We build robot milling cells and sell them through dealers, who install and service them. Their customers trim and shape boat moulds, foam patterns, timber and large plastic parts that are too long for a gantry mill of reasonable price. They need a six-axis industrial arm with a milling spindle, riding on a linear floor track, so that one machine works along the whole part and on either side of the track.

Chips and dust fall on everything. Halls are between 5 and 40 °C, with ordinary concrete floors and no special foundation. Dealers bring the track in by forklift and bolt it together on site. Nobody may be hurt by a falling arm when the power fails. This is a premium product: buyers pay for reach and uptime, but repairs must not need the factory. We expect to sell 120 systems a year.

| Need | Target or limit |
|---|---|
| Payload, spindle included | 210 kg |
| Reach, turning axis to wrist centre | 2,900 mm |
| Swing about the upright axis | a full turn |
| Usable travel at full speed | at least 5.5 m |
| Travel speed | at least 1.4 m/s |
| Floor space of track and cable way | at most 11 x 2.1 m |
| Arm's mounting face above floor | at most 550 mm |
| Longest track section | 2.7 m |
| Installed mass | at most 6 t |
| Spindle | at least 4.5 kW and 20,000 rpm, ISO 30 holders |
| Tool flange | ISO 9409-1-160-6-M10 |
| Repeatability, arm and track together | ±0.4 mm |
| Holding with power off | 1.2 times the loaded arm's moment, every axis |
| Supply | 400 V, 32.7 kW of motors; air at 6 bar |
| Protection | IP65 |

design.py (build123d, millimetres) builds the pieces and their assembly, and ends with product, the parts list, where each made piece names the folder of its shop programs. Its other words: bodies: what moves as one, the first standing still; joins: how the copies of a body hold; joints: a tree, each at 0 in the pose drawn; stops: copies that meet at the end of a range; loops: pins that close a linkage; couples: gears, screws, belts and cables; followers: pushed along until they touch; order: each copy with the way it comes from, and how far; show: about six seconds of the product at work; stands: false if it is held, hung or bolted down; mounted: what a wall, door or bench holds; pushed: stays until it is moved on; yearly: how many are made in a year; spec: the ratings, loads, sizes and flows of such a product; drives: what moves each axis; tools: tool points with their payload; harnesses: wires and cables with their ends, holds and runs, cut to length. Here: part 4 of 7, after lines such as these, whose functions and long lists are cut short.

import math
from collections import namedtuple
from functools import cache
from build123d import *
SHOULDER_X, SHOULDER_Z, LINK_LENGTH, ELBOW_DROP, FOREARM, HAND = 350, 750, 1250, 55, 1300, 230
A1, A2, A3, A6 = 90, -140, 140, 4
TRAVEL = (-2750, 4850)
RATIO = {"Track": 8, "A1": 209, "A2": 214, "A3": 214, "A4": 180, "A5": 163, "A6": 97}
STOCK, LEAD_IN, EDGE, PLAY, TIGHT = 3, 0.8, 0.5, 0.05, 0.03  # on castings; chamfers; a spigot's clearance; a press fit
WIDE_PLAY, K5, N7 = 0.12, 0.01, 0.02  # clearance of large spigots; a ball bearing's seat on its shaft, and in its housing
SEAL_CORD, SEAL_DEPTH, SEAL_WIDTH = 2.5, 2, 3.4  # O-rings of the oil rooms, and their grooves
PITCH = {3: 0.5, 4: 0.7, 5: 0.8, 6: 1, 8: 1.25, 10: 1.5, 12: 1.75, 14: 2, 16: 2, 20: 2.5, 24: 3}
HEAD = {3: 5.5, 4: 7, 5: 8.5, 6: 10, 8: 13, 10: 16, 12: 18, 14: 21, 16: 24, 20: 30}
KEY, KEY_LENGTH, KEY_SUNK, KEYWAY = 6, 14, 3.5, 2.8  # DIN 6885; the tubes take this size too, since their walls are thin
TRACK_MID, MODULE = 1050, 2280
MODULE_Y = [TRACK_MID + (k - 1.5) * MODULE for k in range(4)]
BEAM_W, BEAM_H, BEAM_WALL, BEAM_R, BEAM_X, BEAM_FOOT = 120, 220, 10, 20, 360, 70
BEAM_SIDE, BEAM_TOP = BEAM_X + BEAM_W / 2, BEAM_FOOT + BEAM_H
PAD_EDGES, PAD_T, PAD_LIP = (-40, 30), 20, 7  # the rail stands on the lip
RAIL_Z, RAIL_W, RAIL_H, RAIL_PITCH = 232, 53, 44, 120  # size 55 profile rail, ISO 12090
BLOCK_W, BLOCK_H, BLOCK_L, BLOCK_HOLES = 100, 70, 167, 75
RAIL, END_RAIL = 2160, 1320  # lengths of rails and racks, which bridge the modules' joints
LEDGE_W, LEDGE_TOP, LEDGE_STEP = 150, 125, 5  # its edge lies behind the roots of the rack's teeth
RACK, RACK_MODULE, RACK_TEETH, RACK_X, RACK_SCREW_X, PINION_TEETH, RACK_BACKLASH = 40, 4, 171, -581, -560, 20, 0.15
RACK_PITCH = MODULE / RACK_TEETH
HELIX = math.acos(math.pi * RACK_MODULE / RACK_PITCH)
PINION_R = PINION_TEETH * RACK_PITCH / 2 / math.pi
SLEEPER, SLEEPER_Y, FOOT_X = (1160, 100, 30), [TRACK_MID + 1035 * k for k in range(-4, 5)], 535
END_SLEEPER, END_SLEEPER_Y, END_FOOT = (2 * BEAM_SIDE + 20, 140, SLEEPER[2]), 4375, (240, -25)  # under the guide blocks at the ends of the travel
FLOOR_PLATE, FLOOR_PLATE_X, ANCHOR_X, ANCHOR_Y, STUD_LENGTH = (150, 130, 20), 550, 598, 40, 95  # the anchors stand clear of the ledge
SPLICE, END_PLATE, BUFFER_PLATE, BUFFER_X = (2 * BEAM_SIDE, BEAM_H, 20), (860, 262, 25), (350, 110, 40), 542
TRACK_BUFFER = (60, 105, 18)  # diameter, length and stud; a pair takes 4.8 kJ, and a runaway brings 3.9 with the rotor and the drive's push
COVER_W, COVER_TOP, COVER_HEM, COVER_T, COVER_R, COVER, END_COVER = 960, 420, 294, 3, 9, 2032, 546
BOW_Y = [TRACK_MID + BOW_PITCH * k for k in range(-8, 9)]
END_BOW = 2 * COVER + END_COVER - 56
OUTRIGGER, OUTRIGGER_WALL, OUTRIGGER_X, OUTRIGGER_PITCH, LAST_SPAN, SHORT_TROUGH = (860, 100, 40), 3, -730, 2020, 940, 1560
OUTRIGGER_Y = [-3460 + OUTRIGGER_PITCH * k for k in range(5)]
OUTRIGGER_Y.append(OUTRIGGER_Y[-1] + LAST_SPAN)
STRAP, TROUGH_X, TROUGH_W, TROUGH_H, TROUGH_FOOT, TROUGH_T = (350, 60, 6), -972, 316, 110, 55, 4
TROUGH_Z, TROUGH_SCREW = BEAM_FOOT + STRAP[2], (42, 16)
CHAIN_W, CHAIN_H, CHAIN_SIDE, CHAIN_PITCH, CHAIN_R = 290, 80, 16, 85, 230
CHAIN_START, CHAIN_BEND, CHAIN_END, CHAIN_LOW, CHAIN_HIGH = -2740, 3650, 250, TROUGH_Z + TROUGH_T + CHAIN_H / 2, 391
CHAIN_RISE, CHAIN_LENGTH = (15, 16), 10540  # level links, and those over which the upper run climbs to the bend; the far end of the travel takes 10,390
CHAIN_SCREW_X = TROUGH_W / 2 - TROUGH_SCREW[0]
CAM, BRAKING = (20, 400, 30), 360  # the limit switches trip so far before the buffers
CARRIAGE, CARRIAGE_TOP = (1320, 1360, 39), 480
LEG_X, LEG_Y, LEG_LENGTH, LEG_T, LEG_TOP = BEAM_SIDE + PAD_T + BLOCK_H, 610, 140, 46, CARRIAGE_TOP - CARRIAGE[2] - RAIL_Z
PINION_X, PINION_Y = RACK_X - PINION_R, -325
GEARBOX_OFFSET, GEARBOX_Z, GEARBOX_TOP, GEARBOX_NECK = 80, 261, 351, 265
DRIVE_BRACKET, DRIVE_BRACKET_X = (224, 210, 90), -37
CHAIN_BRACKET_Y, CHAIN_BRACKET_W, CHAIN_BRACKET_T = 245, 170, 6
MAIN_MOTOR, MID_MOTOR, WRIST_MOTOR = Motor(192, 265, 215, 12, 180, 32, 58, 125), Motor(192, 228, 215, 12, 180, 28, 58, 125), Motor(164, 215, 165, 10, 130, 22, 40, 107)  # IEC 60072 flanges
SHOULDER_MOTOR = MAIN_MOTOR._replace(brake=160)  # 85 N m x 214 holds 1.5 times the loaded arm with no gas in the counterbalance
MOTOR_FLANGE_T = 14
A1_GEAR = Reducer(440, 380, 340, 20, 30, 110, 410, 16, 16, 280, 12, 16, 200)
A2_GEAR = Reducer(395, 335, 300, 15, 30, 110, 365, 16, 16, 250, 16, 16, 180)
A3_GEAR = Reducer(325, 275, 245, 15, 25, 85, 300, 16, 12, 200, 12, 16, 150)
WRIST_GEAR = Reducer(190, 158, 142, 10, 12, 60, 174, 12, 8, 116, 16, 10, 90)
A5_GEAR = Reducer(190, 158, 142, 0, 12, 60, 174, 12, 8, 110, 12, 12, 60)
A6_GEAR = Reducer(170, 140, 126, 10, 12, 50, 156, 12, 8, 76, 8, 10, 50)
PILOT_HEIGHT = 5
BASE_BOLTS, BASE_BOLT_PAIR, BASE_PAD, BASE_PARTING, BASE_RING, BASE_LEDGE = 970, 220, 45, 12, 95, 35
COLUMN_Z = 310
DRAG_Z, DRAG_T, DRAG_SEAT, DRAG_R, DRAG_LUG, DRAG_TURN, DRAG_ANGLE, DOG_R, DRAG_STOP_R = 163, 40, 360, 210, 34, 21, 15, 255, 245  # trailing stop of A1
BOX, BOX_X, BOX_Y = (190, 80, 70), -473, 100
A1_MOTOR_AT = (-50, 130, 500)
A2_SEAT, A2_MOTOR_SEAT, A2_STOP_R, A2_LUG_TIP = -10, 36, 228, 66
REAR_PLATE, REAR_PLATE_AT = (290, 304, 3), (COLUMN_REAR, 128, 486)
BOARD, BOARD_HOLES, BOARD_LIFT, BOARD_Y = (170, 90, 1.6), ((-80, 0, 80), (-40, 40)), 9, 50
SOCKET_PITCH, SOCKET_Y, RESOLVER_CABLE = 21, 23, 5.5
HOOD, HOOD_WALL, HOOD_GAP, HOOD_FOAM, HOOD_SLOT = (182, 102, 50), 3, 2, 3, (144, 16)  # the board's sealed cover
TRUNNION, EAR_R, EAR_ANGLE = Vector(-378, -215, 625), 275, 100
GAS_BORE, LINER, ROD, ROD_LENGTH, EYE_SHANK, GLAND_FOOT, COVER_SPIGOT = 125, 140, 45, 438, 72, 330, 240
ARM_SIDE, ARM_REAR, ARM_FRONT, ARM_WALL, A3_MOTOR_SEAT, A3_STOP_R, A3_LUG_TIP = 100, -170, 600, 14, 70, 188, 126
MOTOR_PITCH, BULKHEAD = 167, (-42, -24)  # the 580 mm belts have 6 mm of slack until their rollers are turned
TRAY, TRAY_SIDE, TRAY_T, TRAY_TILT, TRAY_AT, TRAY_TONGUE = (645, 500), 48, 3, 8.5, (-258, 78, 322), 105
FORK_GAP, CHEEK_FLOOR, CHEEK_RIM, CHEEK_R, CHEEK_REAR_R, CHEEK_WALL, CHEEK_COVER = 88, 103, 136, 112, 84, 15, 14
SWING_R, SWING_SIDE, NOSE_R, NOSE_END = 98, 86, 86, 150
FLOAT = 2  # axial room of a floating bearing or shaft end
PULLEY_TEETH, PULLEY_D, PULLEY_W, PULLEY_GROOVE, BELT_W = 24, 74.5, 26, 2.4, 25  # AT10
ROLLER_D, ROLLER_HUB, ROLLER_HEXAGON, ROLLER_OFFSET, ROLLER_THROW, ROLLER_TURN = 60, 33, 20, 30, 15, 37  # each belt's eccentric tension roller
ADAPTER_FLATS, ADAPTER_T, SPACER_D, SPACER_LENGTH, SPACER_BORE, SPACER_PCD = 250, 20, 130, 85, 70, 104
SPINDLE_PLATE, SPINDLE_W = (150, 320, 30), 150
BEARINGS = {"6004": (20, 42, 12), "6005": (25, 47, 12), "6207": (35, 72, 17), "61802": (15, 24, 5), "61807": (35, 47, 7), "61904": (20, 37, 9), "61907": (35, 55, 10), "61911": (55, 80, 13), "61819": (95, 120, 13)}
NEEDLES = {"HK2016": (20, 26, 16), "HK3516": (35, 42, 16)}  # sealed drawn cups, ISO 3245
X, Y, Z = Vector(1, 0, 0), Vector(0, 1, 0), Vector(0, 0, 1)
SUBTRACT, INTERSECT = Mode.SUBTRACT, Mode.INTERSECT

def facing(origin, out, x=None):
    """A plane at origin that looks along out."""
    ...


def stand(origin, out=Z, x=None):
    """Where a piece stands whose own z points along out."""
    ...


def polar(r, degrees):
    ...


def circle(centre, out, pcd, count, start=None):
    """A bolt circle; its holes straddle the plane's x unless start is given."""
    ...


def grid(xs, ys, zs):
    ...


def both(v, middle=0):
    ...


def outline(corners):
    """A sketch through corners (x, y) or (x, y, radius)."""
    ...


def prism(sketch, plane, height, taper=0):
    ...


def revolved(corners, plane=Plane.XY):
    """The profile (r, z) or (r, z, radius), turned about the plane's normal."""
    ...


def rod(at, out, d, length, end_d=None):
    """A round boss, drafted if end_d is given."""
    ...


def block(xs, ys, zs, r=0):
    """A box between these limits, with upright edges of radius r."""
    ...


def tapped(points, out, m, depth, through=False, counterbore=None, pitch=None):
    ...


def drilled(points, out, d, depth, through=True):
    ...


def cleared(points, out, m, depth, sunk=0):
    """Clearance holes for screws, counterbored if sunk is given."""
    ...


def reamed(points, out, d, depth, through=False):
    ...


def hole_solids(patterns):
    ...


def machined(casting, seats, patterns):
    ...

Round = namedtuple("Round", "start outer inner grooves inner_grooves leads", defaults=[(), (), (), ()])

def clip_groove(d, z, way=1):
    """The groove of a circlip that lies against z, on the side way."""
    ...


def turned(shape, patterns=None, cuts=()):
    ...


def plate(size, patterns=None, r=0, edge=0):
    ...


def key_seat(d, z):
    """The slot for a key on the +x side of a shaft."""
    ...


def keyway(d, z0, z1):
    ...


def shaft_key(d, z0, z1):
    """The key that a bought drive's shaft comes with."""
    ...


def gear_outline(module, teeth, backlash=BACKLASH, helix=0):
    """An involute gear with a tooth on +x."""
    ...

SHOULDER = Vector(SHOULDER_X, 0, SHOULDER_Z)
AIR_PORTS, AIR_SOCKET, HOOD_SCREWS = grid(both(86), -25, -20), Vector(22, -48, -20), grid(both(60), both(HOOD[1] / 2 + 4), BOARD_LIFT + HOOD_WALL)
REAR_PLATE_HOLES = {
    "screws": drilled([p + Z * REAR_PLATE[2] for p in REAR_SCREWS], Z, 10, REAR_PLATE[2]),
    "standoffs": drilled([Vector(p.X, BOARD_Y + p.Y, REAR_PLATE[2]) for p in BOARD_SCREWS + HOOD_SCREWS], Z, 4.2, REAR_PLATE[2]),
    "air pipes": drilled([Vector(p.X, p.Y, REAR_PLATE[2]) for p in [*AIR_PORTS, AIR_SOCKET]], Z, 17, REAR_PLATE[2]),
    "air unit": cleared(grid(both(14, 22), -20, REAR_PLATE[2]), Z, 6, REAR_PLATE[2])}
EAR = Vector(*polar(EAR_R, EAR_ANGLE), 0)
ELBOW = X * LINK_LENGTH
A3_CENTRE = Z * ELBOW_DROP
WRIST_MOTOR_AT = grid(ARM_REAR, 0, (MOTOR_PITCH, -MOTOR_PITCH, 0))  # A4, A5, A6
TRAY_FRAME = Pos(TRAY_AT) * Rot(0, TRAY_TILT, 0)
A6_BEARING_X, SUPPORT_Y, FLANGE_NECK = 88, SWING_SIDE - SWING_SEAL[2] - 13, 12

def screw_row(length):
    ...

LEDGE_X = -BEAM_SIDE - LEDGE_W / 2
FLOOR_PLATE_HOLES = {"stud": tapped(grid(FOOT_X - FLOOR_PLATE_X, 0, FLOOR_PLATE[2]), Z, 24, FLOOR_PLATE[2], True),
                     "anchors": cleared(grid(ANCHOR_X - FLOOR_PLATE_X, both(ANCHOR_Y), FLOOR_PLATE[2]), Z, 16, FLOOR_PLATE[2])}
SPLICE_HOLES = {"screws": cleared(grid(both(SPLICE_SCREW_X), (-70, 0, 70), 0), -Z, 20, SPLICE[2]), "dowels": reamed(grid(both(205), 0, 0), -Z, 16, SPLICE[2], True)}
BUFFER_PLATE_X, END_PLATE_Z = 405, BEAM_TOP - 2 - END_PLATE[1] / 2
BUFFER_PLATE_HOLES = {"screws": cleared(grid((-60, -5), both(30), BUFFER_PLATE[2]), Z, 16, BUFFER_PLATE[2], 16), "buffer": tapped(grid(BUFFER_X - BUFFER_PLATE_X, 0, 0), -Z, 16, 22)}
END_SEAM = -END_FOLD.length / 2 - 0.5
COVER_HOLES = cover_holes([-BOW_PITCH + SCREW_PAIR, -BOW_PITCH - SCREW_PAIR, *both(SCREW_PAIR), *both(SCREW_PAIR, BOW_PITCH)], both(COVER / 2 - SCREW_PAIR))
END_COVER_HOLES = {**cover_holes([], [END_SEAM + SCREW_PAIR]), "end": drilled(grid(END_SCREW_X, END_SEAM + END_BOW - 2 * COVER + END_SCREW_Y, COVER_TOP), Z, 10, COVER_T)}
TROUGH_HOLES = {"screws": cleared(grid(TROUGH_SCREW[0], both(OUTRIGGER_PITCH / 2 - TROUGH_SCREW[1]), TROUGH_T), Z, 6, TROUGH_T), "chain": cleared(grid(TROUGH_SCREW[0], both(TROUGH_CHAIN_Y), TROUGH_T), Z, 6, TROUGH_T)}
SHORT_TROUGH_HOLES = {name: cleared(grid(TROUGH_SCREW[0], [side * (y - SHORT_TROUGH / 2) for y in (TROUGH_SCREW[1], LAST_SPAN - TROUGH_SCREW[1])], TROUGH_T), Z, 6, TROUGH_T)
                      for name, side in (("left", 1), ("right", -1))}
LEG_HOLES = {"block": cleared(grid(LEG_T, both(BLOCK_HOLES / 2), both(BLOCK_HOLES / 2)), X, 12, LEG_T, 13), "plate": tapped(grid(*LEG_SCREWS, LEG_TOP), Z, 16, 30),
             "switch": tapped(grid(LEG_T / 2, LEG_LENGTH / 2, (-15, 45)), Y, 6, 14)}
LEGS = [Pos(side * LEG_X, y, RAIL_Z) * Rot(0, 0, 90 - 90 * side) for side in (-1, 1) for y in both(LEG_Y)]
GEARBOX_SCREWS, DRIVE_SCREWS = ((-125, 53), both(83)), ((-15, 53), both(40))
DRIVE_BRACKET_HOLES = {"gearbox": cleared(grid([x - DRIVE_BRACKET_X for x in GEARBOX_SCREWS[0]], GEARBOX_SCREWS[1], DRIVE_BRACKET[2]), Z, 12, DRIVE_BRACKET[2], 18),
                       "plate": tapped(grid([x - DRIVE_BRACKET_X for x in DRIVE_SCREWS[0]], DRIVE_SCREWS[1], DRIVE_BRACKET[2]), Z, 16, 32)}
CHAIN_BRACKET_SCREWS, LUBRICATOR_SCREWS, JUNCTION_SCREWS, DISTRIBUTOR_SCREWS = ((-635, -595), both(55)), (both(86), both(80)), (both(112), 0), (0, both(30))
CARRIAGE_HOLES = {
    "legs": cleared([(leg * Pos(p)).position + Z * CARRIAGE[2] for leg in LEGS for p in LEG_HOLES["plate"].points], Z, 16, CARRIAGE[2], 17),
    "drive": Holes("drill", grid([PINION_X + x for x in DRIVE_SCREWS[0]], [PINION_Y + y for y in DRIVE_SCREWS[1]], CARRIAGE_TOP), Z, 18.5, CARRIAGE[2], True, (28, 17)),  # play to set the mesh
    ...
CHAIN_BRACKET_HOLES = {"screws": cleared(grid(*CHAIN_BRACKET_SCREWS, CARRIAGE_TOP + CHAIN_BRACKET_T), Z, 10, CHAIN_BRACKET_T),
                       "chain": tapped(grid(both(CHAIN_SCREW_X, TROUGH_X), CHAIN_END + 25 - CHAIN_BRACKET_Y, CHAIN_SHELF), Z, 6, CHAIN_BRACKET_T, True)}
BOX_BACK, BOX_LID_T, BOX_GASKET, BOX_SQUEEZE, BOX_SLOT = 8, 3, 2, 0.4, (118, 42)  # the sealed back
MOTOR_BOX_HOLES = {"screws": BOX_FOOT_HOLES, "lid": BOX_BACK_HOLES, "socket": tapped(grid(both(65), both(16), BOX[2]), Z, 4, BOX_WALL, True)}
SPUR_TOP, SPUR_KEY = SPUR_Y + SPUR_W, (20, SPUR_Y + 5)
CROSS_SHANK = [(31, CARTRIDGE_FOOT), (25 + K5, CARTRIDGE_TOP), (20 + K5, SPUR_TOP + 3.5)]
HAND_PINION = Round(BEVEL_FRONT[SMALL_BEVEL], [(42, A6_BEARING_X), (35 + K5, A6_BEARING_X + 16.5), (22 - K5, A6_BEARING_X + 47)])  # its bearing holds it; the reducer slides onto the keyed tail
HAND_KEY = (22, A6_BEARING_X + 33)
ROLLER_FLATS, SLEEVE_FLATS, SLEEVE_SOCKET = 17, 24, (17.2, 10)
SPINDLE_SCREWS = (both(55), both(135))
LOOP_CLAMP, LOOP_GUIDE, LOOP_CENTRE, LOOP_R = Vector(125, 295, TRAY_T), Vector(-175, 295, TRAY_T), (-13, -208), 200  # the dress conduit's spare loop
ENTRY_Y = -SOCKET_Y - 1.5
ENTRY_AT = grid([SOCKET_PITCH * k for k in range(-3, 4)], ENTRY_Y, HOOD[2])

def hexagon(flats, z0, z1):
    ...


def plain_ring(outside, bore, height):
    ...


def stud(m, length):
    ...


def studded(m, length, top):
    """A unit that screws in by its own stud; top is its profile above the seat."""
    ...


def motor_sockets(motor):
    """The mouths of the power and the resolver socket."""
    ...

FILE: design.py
@cache
def motor_stator(motor):
    half, back = motor.flange / 2, -motor.length
    screws = circle(Z * -MOTOR_FLANGE_T, Z, motor.pcd, 4)
    with BuildPart() as part:
        add(block(both(half), both(half), (-MOTOR_FLANGE_T, 0), 26))
        for inset, z0, z1 in ((7, back + 70, -MOTOR_FLANGE_T), (4, back + 58, back + 70), (8, back + 10, back + 58), (4, -60, -48)):
            w = half - inset
            c = (motor.pcd - HEAD[motor.screw] - 3) * math.sqrt(0.5) - w
            add(prism(outline([(sx * u, sy * v, 6) for sx, sy in ((1, 1), (-1, 1), (-1, -1), (1, -1)) for u, v in [(w, c), (c, w)][::sx * sy]]), Plane.XY.offset(z0), z1 - z0))
        add(revolved([(0, back), (0.5 * half, back, 4), (0.55 * half, back + 10), (0, back + 10)]))
        add(revolved([(0, 0), ((motor.spigot - WIDE_PLAY) / 2, 0), ((motor.spigot - WIDE_PLAY) / 2, 3), (motor.spigot / 2 - 1, 4), (0, 4)]))
        for p in motor_sockets(motor):
            add(rod(p, -Y, 26, 16))
        r = motor.shaft / 2 + 0.03
        add(revolved([(0, back + 14), (30, back + 14), (30, back + 40), (motor.brake / 2, back + 40), (motor.brake / 2, back + 72), (r, back + 72), (r, back + 82), (0.6 * half + 0.8, back + 82),
                      (0.6 * half + 0.8, -18), (r, -18), (r, 5), (0, 5)]), mode=SUBTRACT)
        add(hole_solids({"screws": cleared(screws, -Z, motor.screw, MOTOR_FLANGE_T)}), mode=SUBTRACT)
    return part.part


@cache
def motor_rotor(motor):
    r, back, magnets = motor.shaft / 2 - 0.01, -motor.length, 0.3 * motor.flange
    end = (motor.shaft + (TIGHT if motor is WRIST_MOTOR else -PLAY)) / 2
    with BuildPart() as part:
        add(revolved([(0, back + 16), (r, back + 16), (r, back + 82.1), (r + 5, back + 82.1), (r + 5, back + 86), (magnets, back + 86), (magnets, -22), (r + 5, -22), (r + 5, -18.1), (r, -18.1),
                      (r, 5), (end, 5), (end, motor.shaft_length - 1), (end - 1, motor.shaft_length), (0, motor.shaft_length)]))
        add(shaft_key(motor.shaft, 10, motor.shaft_length - 4))
    return part.part


def motor_brake(motor):
    return turned(Round(44 - motor.length, [(motor.brake, 72 - motor.length)], [(motor.shaft + 1, 72 - motor.length)]))


def motor_resolver(motor):
    return turned(Round(14 - motor.length, [(60, 36 - motor.length)], [(motor.shaft + 1, 36 - motor.length)]))


A1_INPUT = Vector(A1_MOTOR_AT[0], -A1_MOTOR_AT[1], 0)
INPUTS = {A1_GEAR: Round(COLUMN_Z - A1_MOTOR_AT[2] + 6, [(48, 2), (52, 20)], [(MAIN_MOTOR.shaft, COLUMN_Z - A1_MOTOR_AT[2] + 60), (0, 20)]),
          A2_GEAR: Round(A2_SEAT - A2_MOTOR_SEAT + 6, [(48, 2), (52, 40)], [(SHOULDER_MOTOR.shaft, A2_SEAT - A2_MOTOR_SEAT + 60), (0, 40)]),
          A3_GEAR: Round(6 - ARM_SIDE - A3_MOTOR_SEAT, [(44, 2), (52, 40)], [(MID_MOTOR.shaft, 60 - ARM_SIDE - A3_MOTOR_SEAT), (0, 40)]),
          WRIST_GEAR: Round(-50, [(70, 2), (78, 34)], [(55, -20), (NEEDLES["HK3516"][1], 0), (38, 34)]),
          A5_GEAR: Round(CHEEK_FLOOR + 12 - CROSS_SHANK[-1][1], [(20 - K5, 4), (34, 12), (42, 30)], grooves=[clip_groove(20, CHEEK_FLOOR + 12 - SPUR_TOP, -1)]),  # 20 h6
          A6_GEAR: Round(A6_BEARING_X + 17 - NOSE_END, [(42, 2), (50, 34)], [(HAND_KEY[0], HAND_PINION.outer[-1][1] + FLOAT - NOSE_END), (0, 34)])}
A5_INPUT_KEY = (20, CHEEK_FLOOR + 12 - SPUR_KEY[1])


def seal_z(gear):
    return -5 if gear.spigot else gear.flange_t + 6


def case_holes(gear):
    return cleared(circle(Z * gear.flange_t * bool(gear.spigot), Z, gear.pcd, gear.screws), Z if gear.spigot else -Z, gear.screw, gear.flange_t)


def oil_ports(gear):
    """The main reducers are closed units, sealed at input and output, with a drain at the lowest place and a filling hole; A1's is also its level."""
    if gear not in (A1_GEAR, A2_GEAR, A3_GEAR):
        return {}
    rim = gear.height - 15
    return {name: tapped([out * gear.body / 2 + Z * z], out, 12, (gear.body - gear.output) / 2, True, (19, 1)) for name, out, z in (("fill", Y, gear.flange_t + 11 if gear is A1_GEAR else rim), ("drain", -Y, rim))}


def output_holes(gear):
    if gear.spigot:
        return {"output": tapped(circle(Z * gear.height, Z, gear.out_pcd, gear.out_screws), Z, gear.out_screw, 2 * gear.out_screw - 2)}
    return {"output": cleared(circle(Z * 0, Z, gear.out_pcd, gear.out_screws), -Z, gear.out_screw, gear.height, 13)}


def input_room(gear):
    (neck, z0), (collar, z1) = INPUTS[gear].outer[-2:]
    return Pos(A1_INPUT * (gear is A1_GEAR)) * revolved([(0, -40), (neck / 2 + 0.04, -40), (neck / 2 + 0.04, z0 - 0.1), (collar / 2 + 0.5, z0 - 0.1), (collar / 2 + 0.5, z1 + 0.1), (0, z1 + 0.1)])


def main_bearing(gear, gap):
    r, z0, z1 = gear.output / 2 + gap, 0.55 * gear.height - gap, 0.8 * gear.height + gap
    return [(r, z0), (r + 3, z0), (r + 3, z1), (r, z1)]


def reducer_case(gear):
    r, top, bore = gear.body / 2 - 0.03, gear.height - 4, gear.output / 2 + 0.08
    back = [(bore, 21), (0, 21), (0, -gear.spigot), (r - 1, -gear.spigot), (r, 1 - gear.spigot), (r, 0)] if gear.spigot else [(bore, 0)]
    groove = Pos(Z * (seal_z(gear) - SEAL_WIDTH / 2)) * plain_ring(gear.flange, 2 * (r - SEAL_DEPTH), SEAL_WIDTH)
    with BuildPart() as part:
        add(revolved([*back, (gear.flange / 2, 0), (gear.flange / 2, gear.flange_t), (r, gear.flange_t), (r, top - 1), (r - 1, top), (bore, top), *main_bearing(gear, 0.08)[::-1]]))
        add([groove, input_room(gear), *hole_solids({"case": case_holes(gear), **oil_ports(gear)})], mode=SUBTRACT)
        if gear is WRIST_GEAR:
            Cylinder(22, 200, mode=SUBTRACT)
    return part.part


def reducer_output(gear):
    r, back, pilot, top = gear.output / 2, 21.5 * bool(gear.spigot), gear.pilot / 2 - 0.03, gear.height + PILOT_HEIGHT
    with BuildPart() as part:
        add(revolved([(0, back), (r, back), *main_bearing(gear, 0), (r, gear.height), (pilot, gear.height), (pilot, top - 1), (pilot - 1, top), (0, top)]))
        add([input_room(gear), *hole_solids(output_holes(gear))], mode=SUBTRACT)
        if gear is WRIST_GEAR:
            Cylinder(22, 200, mode=SUBTRACT)
    return part.part


def reducer_input(gear):
    shape = INPUTS[gear]
    return turned(shape, cuts=[keyway(shape.inner[0][0], shape.start, shape.inner[0][1]) if shape.inner else key_seat(*A5_INPUT_KEY)])


def belt_line(more):
    """Round both pulleys and over the roller between them."""
    half, big, small = MOTOR_PITCH / 2, PULLEY_D / 2 + more, ROLLER_D / 2 + more
    turn = math.degrees(math.acos((small - big) / math.hypot(half, ROLLER_OFFSET)) - math.atan(ROLLER_OFFSET / half))
    on_pulley, on_roller = Vector(half, 0) + polar(big, turn), Vector(0, ROLLER_OFFSET) + polar(small, turn)
    with BuildSketch() as sketch:
        with BuildLine():
            for s in (-1, 1):
                ThreePointArc((s * half, -big), (s * (half + big), 0), (s * on_pulley.X, on_pulley.Y))
                Line((s * on_pulley.X, on_pulley.Y), (s * on_roller.X, on_roller.Y))
            ThreePointArc(on_roller, (0, ROLLER_OFFSET + small), (-on_roller.X, on_roller.Y))
            Line((-half, -big), (half, -big))
        make_face()
    return sketch.sketch


def timing_belt():
    return prism(belt_line(2.05) - belt_line(0.05), Plane.XY, BELT_W)  # its teeth are left off


def roller_hub():
    top = ROLLER_HUB + ROLLER_HEXAGON
    with BuildPart() as part:
        add(turned(Round(0, [(44, 10), (50, 24), (44, ROLLER_HUB)])))
        add(Pos(X * ROLLER_THROW) * hexagon(ROLLER_FLATS, ROLLER_HUB, top))
        add(hole_solids({"screw": drilled(grid(ROLLER_THROW, 0, top), Z, 8.4, top)}), mode=SUBTRACT)
    return part.part


def roller_wheel():
    return turned(Round(2.5, [(ROLLER_D + 6, 4), (ROLLER_D, 4 + PULLEY_W), (ROLLER_D + 6, 6 + PULLEY_W)], [(44.08, 9.9), (51, 24.1), (44.08, 6 + PULLEY_W)]))


def rail_outline(gap=0):
    half = [(RAIL_W / 2, 0), (RAIL_W / 2, 14), (RAIL_W / 2 - 7, 20), (RAIL_W / 2 - 7, 26), (RAIL_W / 2, 32), (RAIL_W / 2, RAIL_H - 4), (RAIL_W / 2 - 4, RAIL_H + gap)]
    return outline([(y + gap, z) for y, z in half] + [(-y - gap, z) for y, z in half[::-1]])


RAIL_HOLES = {length: cleared(grid(screw_row(length), 0, RAIL_H), Z, 14, RAIL_H, 20) for length in (RAIL, END_RAIL)}
BLOCK_THREADS = {"leg": tapped(grid(both(BLOCK_HOLES / 2), both(BLOCK_HOLES / 2), BLOCK_H), Z, 12, 19)}
BLOCK_INLET = Vector(BLOCK_L / 2 + 42, 0, BLOCK_H)
RACK_HOLES = {length: cleared(grid(RACK_SCREW_X - RACK_X, screw_row(length), RACK / 2), Z, 10, RACK, 11) for length in (RAIL, END_RAIL)}


def guide_rail(length):
    return machined(prism(rail_outline(), Plane.YZ.offset(-length / 2), length), {}, {"screws": RAIL_HOLES[length]})


def guide_block():
    with BuildPart() as part:
        add(block(both(BLOCK_L / 2), both(BLOCK_W / 2), (13, BLOCK_H)))
        add([rod((BLOCK_INLET.X, 0, 57), -X, 8, 43), rod(BLOCK_INLET, -Z, 10, 19)])  # grease elbow
        add([prism(rail_outline(0.05), Plane.YZ.offset(-BLOCK_L), 2 * BLOCK_L), *hole_solids(BLOCK_THREADS)], mode=SUBTRACT)
    return part.part


def rack(length):
    """x = 0 is the pitch line; each end lies in the middle of a gap."""
    slope, lean = math.tan(math.radians(20)) / math.cos(HELIX), RACK / 2 * math.tan(HELIX)
    tooth = [(1.25 * RACK_MODULE, -1), (-RACK_MODULE, -1), (-RACK_MODULE, 1), (1.25 * RACK_MODULE, 1)]
    corners = [(x, (k + 0.5) * RACK_PITCH - length / 2 + side * (RACK_PITCH / 4 - RACK_BACKLASH + x * slope) - lean) for k in range(-1, round(length / RACK_PITCH) + 1) for x, side in tooth]
    with BuildPart() as part:
        with BuildSketch(Plane.XY.offset(-RACK / 2)):
            Polygon(*corners, (RACK - RACK_MODULE, corners[-1][1]), (RACK - RACK_MODULE, corners[0][1]), align=None)
        extrude(amount=RACK / math.cos(HELIX), dir=(0, math.sin(HELIX), math.cos(HELIX)))
        Box(200, length, 200, mode=INTERSECT)
        add(hole_solids({"screws": RACK_HOLES[length]}), mode=SUBTRACT)
    return part.part


PINION_TURN = math.degrees(((MODULE_Y[1] - PINION_Y) % RACK_PITCH - RACK_PITCH / 2) / PINION_R)


def rack_pinion():
    twist = math.degrees(RACK * math.tan(HELIX) / PINION_R)
    with BuildPart() as part:
        add(Solid.extrude_linear_with_rotation(Pos(0, 0, -RACK / 2) * Rot(0, 0, -twist / 2) * gear_outline(RACK_MODULE, PINION_TEETH, RACK_BACKLASH, HELIX).face(), (0, 0, 0), Z * RACK, twist))
        Cylinder(20, RACK, mode=SUBTRACT)
        add(keyway(40, -RACK, RACK), mode=SUBTRACT)
    return part.part


GEARBOX_INLET = Vector(-GEARBOX_OFFSET, -GEARBOX_NECK, GEARBOX_Z)
GEARBOX_THREADS = {"top": tapped(grid(*GEARBOX_SCREWS, GEARBOX_TOP), Z, 12, 22), "motor": tapped(circle(GEARBOX_INLET, Y, MID_MOTOR.pcd, 4), -Y, 12, 24, True),
                   "nozzle": tapped(grid(40, 105, 195), Y, 8, 14)}
GEARBOX_INPUT = Round(6, [(44, 230), (70, 300)], [(MID_MOTOR.shaft, 60), (0, 300)])
GEARBOX_OUTPUT = Round(LEDGE_TOP, [(40 + TIGHT, LEDGE_TOP + RACK), (50, GEARBOX_Z - 25), (88, GEARBOX_Z + 25), (50, GEARBOX_Z + 60)])


def track_gearbox():
    with BuildPart() as part:
        add(block((-147, 75), both(105), (172, GEARBOX_TOP), 12))
        add(block((-150, -139), both(70), (190, 320)), mode=SUBTRACT)
        add(rod(GEARBOX_INLET, Y, 170, 165, 130))
        add(stand(GEARBOX_INLET, Y) * block(both(94), both(94), (0, 24), 20))
        add(revolved([(0, -1), (90, -1), (90, 5), (22.04, 5), (22.04, 229.9), (35.6, 229.9), (35.6, 300.1), (0, 300.1)], facing(GEARBOX_INLET, Y)), mode=SUBTRACT)
        add(revolved([(0, 160), (25.04, 160), (25.04, GEARBOX_Z - 25.1), (46, GEARBOX_Z - 25.1), (46, GEARBOX_Z + 25.1), (25.04, GEARBOX_Z + 25.1), (25.04, GEARBOX_Z + 61), (0, GEARBOX_Z + 61)]), mode=SUBTRACT)
        add(hole_solids(GEARBOX_THREADS), mode=SUBTRACT)
    return part.part


def gearbox_input():
    return turned(GEARBOX_INPUT, cuts=[keyway(MID_MOTOR.shaft, 0, 60)])


def gearbox_output():
    with BuildPart() as part:
        add(turned(GEARBOX_OUTPUT))
        add(shaft_key(40, LEDGE_TOP + 3, LEDGE_TOP + RACK - 3))
    return part.part


# Lines in the energy chain, from its outer side inward: place across it and diameter.
CHAIN_LINES = {"track motor": (-92, 15), "track resolver": (-68, 12), "arm motors": (-36, 26), "carriage": (-4, 12), "air": (24, 20), "spindle": (56, 18), "data": (86, 12), "earth": (102, 9.5)}
CHAIN_DIVIDERS = (-55.5, 8, 72)


def chain_run(points):
    """Two side bands of links along points (y, z), with rungs and dividers between them, and a clamping bar at the first point."""
    line = [Vector(0, *p) for p in points]
    ups = [X.cross(b - a).normalized() for a, b in zip(line, line[1:])]
    edges = {1: [], -1: []}
    for k, (a, b, up) in enumerate(zip(line, line[1:], ups)):
        for side, edge in edges.items():
            edge += [a + up * side * (CHAIN_H / 2 - 12 * bool(k)), a + (b - a) * 0.12 + up * side * CHAIN_H / 2, b - (b - a) * 0.12 + up * side * CHAIN_H / 2]
    band = outline([(p.Y, p.Z) for p in edges[-1] + edges[1][::-1]])
    y, z = points[0]
    rung = block(both(CHAIN_W / 2 - 2), both(11), (-35, -27))
    frame = rung + [Pos(Z * 62) * rung, *(block(both(2.5, x), both(7), both(28)) for x in CHAIN_DIVIDERS)]
    with BuildPart() as part:
        add([*(prism(band, Plane.YZ.offset(x), CHAIN_SIDE) for x in (-CHAIN_W / 2, CHAIN_W / 2 - CHAIN_SIDE)),
             *(stand((a + b) / 2, up) * (rung if k % 2 else frame) for k, (a, b, up) in enumerate(zip(line, line[1:], ups))),
             block(both(CHAIN_W / 2 - 2), (y, y + 32), (z - CHAIN_H / 2, z - CHAIN_H / 2 + 8)), block(both(110), (y, y + 20), (z - CHAIN_H / 2, z + 22))])
        add([rod((x, y - 1, z), Y, d, 22) for x, d in CHAIN_LINES.values()], mode=SUBTRACT)
        add(hole_solids({"screws": cleared(grid(both(CHAIN_SCREW_X), y + 25, z - CHAIN_H / 2 + 8), Z, 6, 8)}), mode=SUBTRACT)
    return part.part


def upper_links():
    links, top = (CHAIN_BEND - CHAIN_END) // CHAIN_PITCH, CHAIN_LOW + 2 * CHAIN_R
    rise = [(CHAIN_END + CHAIN_PITCH * k, CHAIN_HIGH + (top - CHAIN_HIGH) * math.sin(math.pi / 2 * min(1, max(0, k - CHAIN_RISE[0]) / CHAIN_RISE[1])) ** 2) for k in range(links + 1)]
    bend = [(rise[-1][0] + u, CHAIN_LOW + CHAIN_R + v) for u, v in (polar(CHAIN_R, 90 - 21 * k) for k in range(1, 7))]
    return rise + bend


LOWER_LINKS, UPPER_LINKS = [(CHAIN_START + CHAIN_PITCH * k, CHAIN_LOW) for k in range((CHAIN_BEND - CHAIN_START) // CHAIN_PITCH + 3)], upper_links()


SWITCH_SOCKET = Vector(LEG_T + 12, LEG_LENGTH / 2 + 18, 20)


def limit_switch():
    """In the frame of its leg."""
    y = LEG_LENGTH / 2
    with BuildPart() as part:
        add(block((-68, 24), (y, y + 36), (-69, -52)))
        add(block((2, LEG_T), (y, y + 36), (-52, 60)))
        add(rod(SWITCH_SOCKET, -X, 12, 12))
        add(hole_solids({"screws": cleared([p + Y * 36 for p in LEG_HOLES["switch"].points], Y, 6, 36)}), mode=SUBTRACT)
    return part.part


GREASE_PORTS = [Vector(x, 16 * side, 24) for x, side in ((26, -1), (-26, 1), (26, 1), (0, 1), (-26, -1))]
GREASE_OUTLET, GREASE_INLET, PUMP_SOCKET = Vector(108, 0, 20), Vector(-46, 0, 20), Vector(-30, 100, 60)


def lubricator_pump():
    with BuildPart() as part:
        add(plate((196, 184, 8), {"screws": cleared(grid(*LUBRICATOR_SCREWS, 8), Z, 8, 8)}, 10))
        add(block(both(96), both(88), (8, 108), 60))
        add(rod(GREASE_OUTLET, -X, 12, 14))
        add(revolved([(0, 108), (99, 108), (99, 132), (6, 132), (6, 352), (97, 352), (97, 370, 6), (30, 373), (30, 398, 4), (0, 398)]))  # lid and filler cap
        add(rod((10, -88, 86), -Y, 34, 12))
        add(rod(PUMP_SOCKET, -Y, 12, 14))
    return part.part


def lubricator_canister():
    return turned(Round(132, [(186, 352)], [(178, 352)]))


def grease_distributor():
    with BuildPart() as part:
        add(plate((30, 80, 8), {"screws": cleared(grid(*DISTRIBUTOR_SCREWS, 8), Z, 8, 8)}, 6))
        add([block(both(36), both(16), (0, 36), 3), rod(GREASE_INLET, X, 12, 230), rod((190, 0, 0), Z, 18, 32), *(rod((x, 0, 30), Z, 24, 64) for x in both(18))])
    return part.part


NOZZLE_INLET = Vector(0, -8, 10)


def grease_nozzle():
    with BuildPart() as part:
        add([stud(8, 10), block(both(8), both(8), (0, 18), 2), rod(NOZZLE_INLET, Y, 6, 35)])
    return part.part


def floor_anchor():
    # Stud, washer and nut of a bonded anchor; its 125 mm in the concrete are left off
    with BuildPart() as part:
        add(revolved([(0, -FLOOR_PLATE[2]), (8, -FLOOR_PLATE[2]), (8, 0), (15, 0), (15, 3), (8, 3), (8, 24), (0, 24)]))
        add(hexagon(24, 3, 17))
    return part.part


JUNCTION_SOCKETS = [Vector(-112, y, 42) for y in (-45, 20, 50)]


def junction_box():
    with BuildPart() as part:
        add(plate((244, 40, 8), {"screws": cleared(grid(*JUNCTION_SCREWS, 8), Z, 8, 8)}, 10))
        add(block(both(100), both(75), (0, 56), 8))
        add(block(both(102), both(77), (56, 68), 10))
        add([rod(p, X, 12, 14) for p in JUNCTION_SOCKETS])
    return part.part


def motor_socket():
    with BuildPart() as part:
        add(plate((140, 43, 4), {"screws": cleared([Vector(p.X, p.Y, 4) for p in MOTOR_BOX_HOLES["socket"].points], Z, 4, 4)}, 4))
        add(block(both(60), both(21), (4, 26), 4))
        add(block(both(54), both(16), (-12, 0), 6))
    return part.part


def round_socket():
    return studded(20, 12, [(14, 0), (14, 5), (11.5, 5), (11.5, 20), (0, 20)])


def air_bulkhead():
    return studded(16, 16, [(12, 0), (12, 8), (8, 8), (8, 20), (0, 20)])


def air_service_unit():
    """Shut-off valve, filter regulator, pressure switch and fine filter on one rail."""
    with BuildPart() as part:
        add([block((-8, 52), (-60, 80), (0, 4), 4), rod(AIR_SOCKET, Z, 12, 22)])
        add(block((-8, 52), (50, 80), (4, 24)))
        add(rod((-106, 70, 42), X, 20, 232))
        for x, w, bowl, length, cap in ((-50, 56, 44, 100, 24), (14, 50, 26, 30, 34), (70, 44, 24, 75, 36)):
            add(block(both(w / 2, x), (46, 94), (18, 66), 5))
            add(revolved([(0, -length), (bowl / 2, -length, 8), (bowl / 2, 10), (cap / 2, 10), (cap / 2, 76, 4), (0, 76)], facing((x, 46, 42), Y)))
        for p, x in zip(AIR_PORTS, both(108, 10)):
            add([rod((x, p.Y, 42), Y, 16, 98), block((min(x, p.X) - 11, max(x, p.X) + 11), both(11, p.Y), (30, 54), 4), rod(p, Z, 16, 56)])
        add(hole_solids({"screws": cleared([Vector(p.X, p.Y, 4) for p in REAR_PLATE_HOLES["air unit"].points], Z, 6, 4)}), mode=SUBTRACT)
    return part.part


VALVE_PORTS = grid((-36, -16, 1, 18, 35), 70, -17)
VALVE_THREADS = {"tray": tapped(grid(0, both(50), 0), Z, 6, 12)}


def valve_block():
    with BuildPart() as part:
        add(block(both(46), both(62), (-34, 0), 4))
        add([block(both(28), both(11, y), (-78, -34), 3) for y in (-39, -13, 13, 39)] + [rod(p, -Y, 12, 10) for p in VALVE_PORTS])
        add(hole_solids(VALVE_THREADS), mode=SUBTRACT)
    return part.part


CLAMPS = {"Trunk clamp": (52, 40), "Loop clamp": (39, 32), "Dress clamp": (31, 34), "Spring holder": (31, 44), "Lead clamp": (28, 34), "Conduit guide": (56, 44)}  # bore, and height of its middle


def conduit_clamp(bore, height, spigot=0):
    # Its hinged cap is drawn shut, in one with the foot
    with BuildPart() as part:
        add(studded(12, 18, [(15, 0), (15, height - bore / 2 - 2), (0, height - bore / 2 - 2)]))
        nose = [(spigot / 2, 16), (spigot / 2, 24), (bore / 2, 24, 1)] if spigot else [(bore / 2, 16, 3)]
        rim = max(bore / 2 + 8, spigot / 2 + 5)
        add(revolved([(bore / 2, -16, 3), (rim, -16), (rim, 16), *nose], facing(Z * height, X, Z)))
    return part.part


SPRING_R, SPRING_WIRE, SPRING_TURNS, SPRING_SPIGOT = 32, 4, 40, 60.4  # its end coils grip the spigots


def return_spring():
    """Coiled round the dress conduit's loop, and seated on its clamp and its guide: the wrist draws the loop short, and the spring pushes it long again."""
    start, finish = (p + Z * CLAMPS["Spring holder"][1] - Y * (16 + SPRING_WIRE / 2) for p in (LOOP_CLAMP, LOOP_GUIDE))
    middle = Vector(*LOOP_CENTRE, TRAY_T + SPRING_R + SPRING_WIRE)
    with BuildLine() as loop:
        Spline(start, middle + X * LOOP_R, tangents=(-Y, -Y))
        ThreePointArc(*(middle + way * LOOP_R for way in (X, -Y, -X)))
        Spline(middle - X * LOOP_R, finish, tangents=(Y, Y))
    centre, coil = loop.wire(), []
    for k in range(8 * SPRING_TURNS + 1):
        along, (u, v) = min(1, max(0, (k - 5) / (8 * SPRING_TURNS - 10))), polar(SPRING_R, 45 * k)
        coil.append(centre @ along + Z * u + (centre % along).cross(Z) * v)
    with BuildPart() as part:
        with BuildLine():
            wire = Spline(*coil)
        with BuildSketch(Plane(wire @ 0, z_dir=wire % 0)):
            Circle(SPRING_WIRE / 2)
        sweep(is_frenet=True)
    return part.part


# What leaves the connection boxes: box, place and diameter. The insert has a hole for each cable of a bundle
BOX_ENTRIES = {"motors": ("Motor", 0, 31.4), "data": ("Data", -46, 12.6), "spindle": ("Data", 0, 10), "air": ("Data", 46, 6)}


def box_entry(box):
    length, width = (v / 2 for v in BOX_SLOT)
    with BuildPart() as part:
        for more, zs in ((1.5, (-2, 0)), (0, (0, BOX_LID_T)), (4, (BOX_LID_T, BOX_LID_T + 8))):
            add(block(both(length + more), both(width + more), zs, 4 + more))
        add([rod((x, 0, -5), Z, d, 20) for name, x, d in BOX_ENTRIES.values() if name == box], mode=SUBTRACT)
    return part.part


def cable_entry():
    length, width = (v / 2 for v in HOOD_SLOT)
    top = HOOD[2]
    with BuildPart() as part:
        for more, zs in ((1.5, (top - HOOD_WALL - 2, top - HOOD_WALL)), (0, (top - HOOD_WALL, top)), (4, (top, top + 5))):
            add(block(both(length + more), both(width + more, ENTRY_Y), zs, 4 + more))
        add([rod(p - Z * 10, Z, RESOLVER_CABLE, 20) for p in ENTRY_AT], mode=SUBTRACT)
    return part.part


SPINDLE_THREADS = {"plate": tapped(grid(SPINDLE_SCREWS[0], SPINDLE_W / 2, SPINDLE_SCREWS[1]), Y, 10, 18), "pins": reamed(grid(0, SPINDLE_W / 2, SPINDLE_SCREWS[1]), Y, 8, 11)}
SPINDLE_NOSE, SPINDLE_SOCKET, SENSOR_SOCKET = -310, Vector(102, 10, 196), Vector(102, 40, 192)
SPINDLE_AIR = {"sealing": Vector(0, 56, 290), "drawbar": Vector(0, 56, 315), "taper": Vector(0, 56, 338)}


def spindle_housing():
    half = SPINDLE_W / 2
    with BuildPart() as part:
        add(block(both(half), both(half), (-165, 200), 10))
        add(block((-half - 5, half + 45), both(half + 3), (-190, -165), 10))
        add(block((half - 2, half + 48), (-62, 50), (-165, 180), 8))
        add(revolved([(0, SPINDLE_NOSE + 6), (68, SPINDLE_NOSE + 6, 5), (70, -222), (77, -218), (77, -190), (0, -190)]))
        add(revolved([(0, 200), (62, 200), (62, 262, 6), (44, 262), (44, 352, 5), (6, 352), (6, 376), (0, 376)]))
        add([rod(p, Z, 12, 8) for p in circle(Z * SPINDLE_NOSE, Z, 112, 6)])
        add([rod(SPINDLE_SOCKET, -Z, 26, 18), rod(SENSOR_SOCKET, -Z, 12, 14), *(rod(p, -Y, 14, 16) for p in SPINDLE_AIR.values()),
             rod((102, -38, 178), Z, 34, 104), block((half + 46, half + 54), (-30, 30), (50, 84))])
        add(revolved([(0, SPINDLE_NOSE), (25.04, SPINDLE_NOSE), (25.04, -120.1), (39, -120.1), (39, 100.1), (25.04, 100.1), (25.04, 181), (0, 181)]), mode=SUBTRACT)
        add(hole_solids(SPINDLE_THREADS), mode=SUBTRACT)
    return part.part


def spindle_rotor():
    """Its nose has the 7:24 taper of ISO 30."""
    return revolved([(0, SPINDLE_NOSE + 48), (8.875, SPINDLE_NOSE + 48), (15.875, SPINDLE_NOSE), (25, SPINDLE_NOSE), (25, -120), (38, -120), (38, 100), (25, 100), (25, 180), (0, 180)])


# ================================================================ where everything stands
WORLD = Location()
BASE = Pos(0, 0, CARRIAGE_TOP)
COLUMN = BASE * Rot(0, 0, A1)
LINK = COLUMN * Pos(SHOULDER) * Rot(0, A2, 0) * Plane.XZ.location
FORE = COLUMN * Pos(SHOULDER) * Rot(0, A2, 0) * Pos(ELBOW) * Rot(0, A3, 0) * Pos(-A3_CENTRE)
WRIST = FORE * Pos(X * FOREARM)
TOOL = WRIST * stand(X * HAND, X) * Rot(0, 0, A6)
SPINDLE = TOOL * stand(Z * (ADAPTER_T + SPACER_LENGTH + SPINDLE_PLATE[2] + SPINDLE_W / 2), Y)
EYE = (COLUMN.inverse() * LINK * Pos(EAR - Z * TRUNNION.Y)).position
CYLINDER = COLUMN * stand(TRUNNION, EYE - TRUNNION, Y)
PISTON_AT = CYLINDER * Pos(Z * ((EYE - TRUNNION).length - EYE_SHANK - ROD_LENGTH))
SHAFTS = FORE * stand((0, 0, 0), X)
PANEL = COLUMN * stand(REAR_PLATE_AT, -X, -Y)
HOOD_AT = PANEL * stand(Y * BOARD_Y, -Z, -X)
BOARD_AT = HOOD_AT * Pos(Z * BOARD_LIFT)
DRAG_RING = BASE * Pos(Z * DRAG_Z) * Rot(0, 0, DRAG_ANGLE)
TRAY_PLACE = FORE * TRAY_FRAME * Pos(X * TRAY[0] / 2) * Rot(0, 0, -90)
GEARBOX = Pos(PINION_X, PINION_Y, 0)
BOXES = [BASE * stand((BOX_X, y, BASE_LEDGE + BOX[1] / 2), -X, -Y) for y in both(BOX_Y)]

ENDS = [Pos(0, TRACK_MID, 0) * Rot(0, 0, turn) for turn in (180, 0)]
MOTORS = {
    "Track": (MID_MOTOR, "carriage", GEARBOX * stand(GEARBOX_INLET, Y, -X)),
    "A1": (MAIN_MOTOR, "column", COLUMN * stand(A1_MOTOR_AT, -Z, -Y)),
    "A2": (SHOULDER_MOTOR, "column", COLUMN * stand(SHOULDER + Y * A2_MOTOR_SEAT, -Y, -X)),
    "A3": (MID_MOTOR, "forearm", FORE * stand(A3_CENTRE + Y * A3_MOTOR_SEAT, -Y, Z)),
    **{f"A{k + 4}": (WRIST_MOTOR, "forearm", FORE * stand(p, X, -Z)) for k, p in enumerate(WRIST_MOTOR_AT)}}

PIECES, PLACES, BODIES = {}, {}, {"track": []}
ORANGE, BLACK, STEEL, DARK = "#e2620e paint", "black paint", "steel", "blackened steel"
S235, S355, IRON, A356, AL, C45, CRMO, CASE = "mild steel S235", "structural steel S355", "ductile iron", "aluminium A356", "aluminium 6061-T6", "steel C45", "alloy steel 42CrMo4", "case-hardening steel 16MnCr5"


def xyz(v):
    return [round(c, 4) for c in v]


def threads(patterns):
    return [{"male": False, "d": h.d, "pitch": h.pitch, "from": xyz(p), "to": xyz(p - h.out * h.depth)} for h in patterns.values() if h.kind == "tap" for p in h.points]


def own_stud(m, length, pitch=None):
    return [{"male": True, "d": m, "pitch": pitch or PITCH[m], "from": [0, 0, 0], "to": [0, 0, -length]}]


def enter(name, body, places, entry):
    """Lists a piece, the places of its copies, and the body (or one for each copy) that carries them."""
    PIECES[name], PLACES[name] = entry, places if isinstance(places, list) else [places]
    for k in range(len(PLACES[name])):
        BODIES.setdefault(body if isinstance(body, str) else body[k], []).append(f"{name}-{k + 1}")


def made(name, body, places, material, finish, **words):
    enter(name, body, places, {"folder": name.lower().replace(" ", "_"), "material": material, "finish": finish, **words})


def bought(name, body, places, label, **words):
    enter(name, body, places, {"bought": label, **words})


def seated(frames, holes, lift=None):
    """A place on each hole, in each frame: at the floor of its counterbore, or lift above its mouth."""
    frames = PLACES[frames] if isinstance(frames, str) else frames
    lift = -(holes.counterbore or (0, 0))[1] if lift is None else lift
    outs = holes.out if isinstance(holes.out, list) else [holes.out] * len(holes.points)
    return [frame * Plane(p + out * lift, z_dir=out).location for frame in frames for p, out in zip(holes.points, outs)]


def bearings(name, places, inner, outer, kind="sealed"):
    size = name.split()[0]
    d, outside, w = BEARINGS[size]
    label = f"BEARING {size}" if size.startswith("600") else f"{kind} deep-groove ball bearing {size}, {d} x {outside} x {w}"
    for ring, bodies in (("inner", inner), ("outer", outer)):
        bought(f"Bearing {name} {ring} ring", bodies, places, label, finish=STEEL)


def keyed(frame, key):
    return frame * stand((key[0] / 2 - KEY_SUNK, 0, key[1]), X, Z)


# ---------------------------------------------------------------- track
made("Track beam", "track", [Pos(side * BEAM_X, y, BEAM_FOOT + BEAM_H / 2) * Rot(0, 0, 90 - 90 * side) for y in MODULE_Y for side in (-1, 1)], S355, BLACK)
made("Rail pad", "track", [stand((side * BEAM_SIDE, y, RAIL_Z), X * side, Y * side) for y in MODULE_Y for side in (-1, 1)], S355, BLACK)
made("Rack ledge", "track", [Pos(LEDGE_X, y, LEDGE_TOP - PAD_T) for y in MODULE_Y], S355, BLACK)
made("Sleeper", "track", [Pos(0, y, BEAM_FOOT - SLEEPER[2]) for y in SLEEPER_Y], S355, BLACK)
made("End sleeper", "track", [end * Pos(0, END_SLEEPER_Y, BEAM_FOOT - SLEEPER[2]) for end in ENDS], S355, BLACK)
# Each foot levels 8 down and 14 up, with an open spanner; its x points out from under its sleeper.
FEET = [*(stand((side * FOOT_X, y, 0), Z, X * side) for y in SLEEPER_Y for side in (-1, 1)),
        *(end * stand((x, END_SLEEPER_Y + END_FOOT[1], 0), Z, -Y) for end in ENDS for x in both(END_FOOT[0]))]
made("Floor plate", "track", [p * Pos(X * (FLOOR_PLATE_X - FOOT_X)) for p in FEET], S235, BLACK, threads=threads(FLOOR_PLATE_HOLES))
bought("Floor anchor", "track", seated("Floor plate", FLOOR_PLATE_HOLES["anchors"]), "bonded concrete anchor, 16 mm, with washer and nut", finish="zinc steel", grams=110)
bought("Levelling stud", "track", [p * Pos(Z * (STUD_LENGTH + 1)) for p in FEET], f"ROD M24x{STUD_LENGTH}")
bought("Levelling lock nut", "track", [p * Pos(Z * (BEAM_FOOT - SLEEPER[2] - 12)) for p in FEET], "ISO4035 M24")
bought("Levelling nut", "track", [p * Pos(Z * BEAM_FOOT) for p in FEET], "ISO4035 M24")
made("Splice plate", "track", [stand((0, y + side * (MODULE / 2 - SPLICE[2]), BEAM_FOOT + BEAM_H / 2), Y * side) for y in MODULE_Y for side in (-1, 1)], S355, BLACK)
NEAR_FLANGES, FAR_FLANGES = PLACES["Splice plate"][1:-1:2], PLACES["Splice plate"][2::2]
bought("Splice screw", "track", seated(NEAR_FLANGES, SPLICE_HOLES["screws"]), "ISO4762 M20x65")
bought("Splice nut", "track", seated(FAR_FLANGES, SPLICE_HOLES["screws"]), "ISO4032 M20")
bought("Splice dowel", "track", seated(NEAR_FLANGES, SPLICE_HOLES["dowels"], -2 * SPLICE[2]), "ISO2338 16x40")
made("Beam end plate", "track", [end * stand((0, 2 * MODULE, END_PLATE_Z), Y, -X) for end in ENDS], S235, BLACK)
made("Type plate", "track", PLACES["Beam end plate"][0] * Pos(-350, -70, END_PLATE[2]), "stainless steel 304", "stainless steel")
made("Buffer plate", "track", [end * stand((side * BUFFER_PLATE_X, 2 * MODULE + END_PLATE[2], RAIL_Z), Y, X * side) for end in ENDS for side in (-1, 1)], S355, BLACK)
bought("Buffer plate screw", "track", seated("Buffer plate", BUFFER_PLATE_HOLES["screws"]), "ISO4762 M16x45")
bought("Track buffer", "track", seated("Buffer plate", BUFFER_PLATE_HOLES["buffer"]), "hydraulic safety buffer 60 x 105, stroke 50, 2400 J, M16 stud", finish=DARK, grams=1750, threads=own_stud(16, TRACK_BUFFER[2]))
CAM_LEAD = BRAKING - CAM[1] / 2
made("Switch cam", "track", [Pos(x, y + LEG_Y - SWITCH_SOCKET.Y, LEDGE_TOP + LEDGE_STEP) for x, y in ((-452, TRAVEL[0] + CAM_LEAD), (-484, TRAVEL[0] + 500), (-516, TRAVEL[1] - CAM_LEAD))], S235, BLACK)
GUIDE = "profile rail guide size 55 with ball blocks"
RACK_SET = "hardened helical rack and pinion set, module 4"
for rail, bar, length, ys in (("Guide rail", "Rack", RAIL, [TRACK_MID + k * RAIL for k in (-1, 0, 1)]), ("End guide rail", "End rack", END_RAIL, both(2 * MODULE - END_RAIL / 2, TRACK_MID))):
    bought(rail, "track", [stand((side * (BEAM_SIDE + PAD_T), y, RAIL_Z), X * side) for y in ys for side in (-1, 1)], GUIDE, finish=DARK, grams=15 * length)
    bought(bar, "track", [Pos(RACK_X, y, LEDGE_TOP + RACK / 2) for y in ys], RACK_SET, finish=DARK, grams=11 * length)
bought("Rail screw", "track", seated("Guide rail", RAIL_HOLES[RAIL]) + seated("End guide rail", RAIL_HOLES[END_RAIL]), "ISO4762 M14x40")
bought("Rack screw", "track", seated("Rack", RACK_HOLES[RAIL]) + seated("End rack", RACK_HOLES[END_RAIL]), "ISO4762 M10x45")
made("Cover bow", "track", [Pos(Y * y) for y in BOW_Y], S235, BLACK)
made("End bow", "track", [end * Pos(Y * END_BOW) for end in ENDS], S235, BLACK)
made("Track cover", "track", [Pos(Y * (TRACK_MID + (k - 1.5) * COVER)) for k in range(4)], "stainless steel 304", "stainless steel")
made("End cover", "track", [end * Pos(Y * (2 * COVER - END_SEAM)) for end in ENDS], "stainless steel 304", "stainless steel")
bought("Cover screw", "track", [p for name, patterns in (("Track cover", COVER_HOLES), ("End cover", END_COVER_HOLES)) for h in patterns.values() for p in seated(name, h)], "ISO7380 M8x12", finish=DARK)
made("Outrigger", "track", [Pos(OUTRIGGER_X, y, BEAM_FOOT - OUTRIGGER[2] / 2) for y in OUTRIGGER_Y], S235, BLACK)
made("Trough strap", "track", [Pos(TROUGH_X, y, BEAM_FOOT) for y in OUTRIGGER_Y], S235, BLACK)
TROUGHS = [Pos(TROUGH_X + side * TROUGH_W / 2, (a + b) / 2, TROUGH_Z) * Rot(0, 0, 90 + 90 * side) for a, b in zip(OUTRIGGER_Y, [*OUTRIGGER_Y[1:-1], OUTRIGGER_Y[-2] + SHORT_TROUGH]) for side in (-1, 1)]
made("Trough angle", "track", TROUGHS[:-2], S235, BLACK)
made("Short trough angle", "track", TROUGHS[-2:], S235, BLACK)
bought("Trough screw", "track", seated("Trough angle", TROUGH_HOLES["screws"]) + [p for frame, holes in zip(TROUGHS[-2:], SHORT_TROUGH_HOLES.values()) for p in seated([frame], holes)], "ISO7380 M6x12", finish=DARK)
CHAIN = "energy chain 258 x 54, pitch 85, with end brackets and strain relief"
bought("Energy chain lower run", "track", Pos(X * TROUGH_X), CHAIN, finish="black plastic", material="PA6-GF30", grams=24900)
bought("Energy chain upper run", "carriage", Pos(X * TROUGH_X), CHAIN, finish="black plastic", material="PA6-GF30", grams=15500)

# ---------------------------------------------------------------- carriage
made("Carriage plate", "carriage", WORLD, S355, BLACK)
made("Carriage leg", "carriage", LEGS, S355, BLACK)
bought("Guide block", "carriage", [leg * stand(X * -BLOCK_H, X, Y * inward) for leg, inward in zip(LEGS, (-1, 1, 1, -1))], GUIDE, finish=DARK, grams=3300, threads=threads(BLOCK_THREADS))
bought("Block screw", "carriage", seated(LEGS, LEG_HOLES["block"]), "ISO4762 M12x50")
bought("Carriage screw", "carriage", seated([WORLD], CARRIAGE_HOLES["legs"]), "ISO4762 M16x45")
made("Drive bracket", "carriage", GEARBOX * Pos(DRIVE_BRACKET_X, 0, GEARBOX_TOP), AL, "aluminium")
bought("Drive bracket screw", "carriage", seated([WORLD], CARRIAGE_HOLES["drive"]), "ISO4762 M16x50")
TRACK_GEARBOX = f"hypoid right-angle gearbox {RATIO['Track']}:1, 400 N m"
bought("Track gearbox", "carriage", GEARBOX, TRACK_GEARBOX, finish="grey paint", grams=24000, threads=threads(GEARBOX_THREADS))
bought("Track gearbox input", "Track rotor", MOTORS["Track"][2], TRACK_GEARBOX, finish=STEEL, grams=3500)
bought("Track gearbox output", "pinion", GEARBOX * Rot(0, 0, PINION_TURN), TRACK_GEARBOX, finish=STEEL, grams=4400)
bought("Rack pinion", "pinion", GEARBOX * Pos(Z * (LEDGE_TOP + RACK / 2)) * Rot(0, 0, PINION_TURN), RACK_SET, finish=STEEL, grams=1350)
bought("Gearbox screw", "carriage", seated("Drive bracket", DRIVE_BRACKET_HOLES["gearbox"]), "ISO4762 M12x90")
bought("Rack nozzle", "carriage", GEARBOX * stand(GEARBOX_THREADS["nozzle"].points[0], Y), "grease nozzle with M8 stud", finish="brass", grams=40, threads=own_stud(8, 10))
made("Chain bracket", "carriage", Pos(Y * CHAIN_BRACKET_Y), S355, BLACK)
bought("Chain bracket screw", "carriage", seated("Chain bracket", CHAIN_BRACKET_HOLES["screws"]), "ISO4762 M10x20")
for name, body, y, z, length in (("Chain anchor screw", "track", CHAIN_START, CHAIN_LOW, 20), ("Chain screw", "carriage", CHAIN_END, CHAIN_HIGH, 16)):
    bought(name, body, [Pos(p) for p in grid(both(CHAIN_SCREW_X, TROUGH_X), y + 25, z - CHAIN_H / 2 + 8)], f"ISO4762 M6x{length}")
bought("Chain anchor nut", "track", [p * stand(Z * (-8 - TROUGH_T), -Z) for p in PLACES["Chain anchor screw"]], "ISO7040 M6")
LUG = 1.5  # the paint is ground off under each earth lug
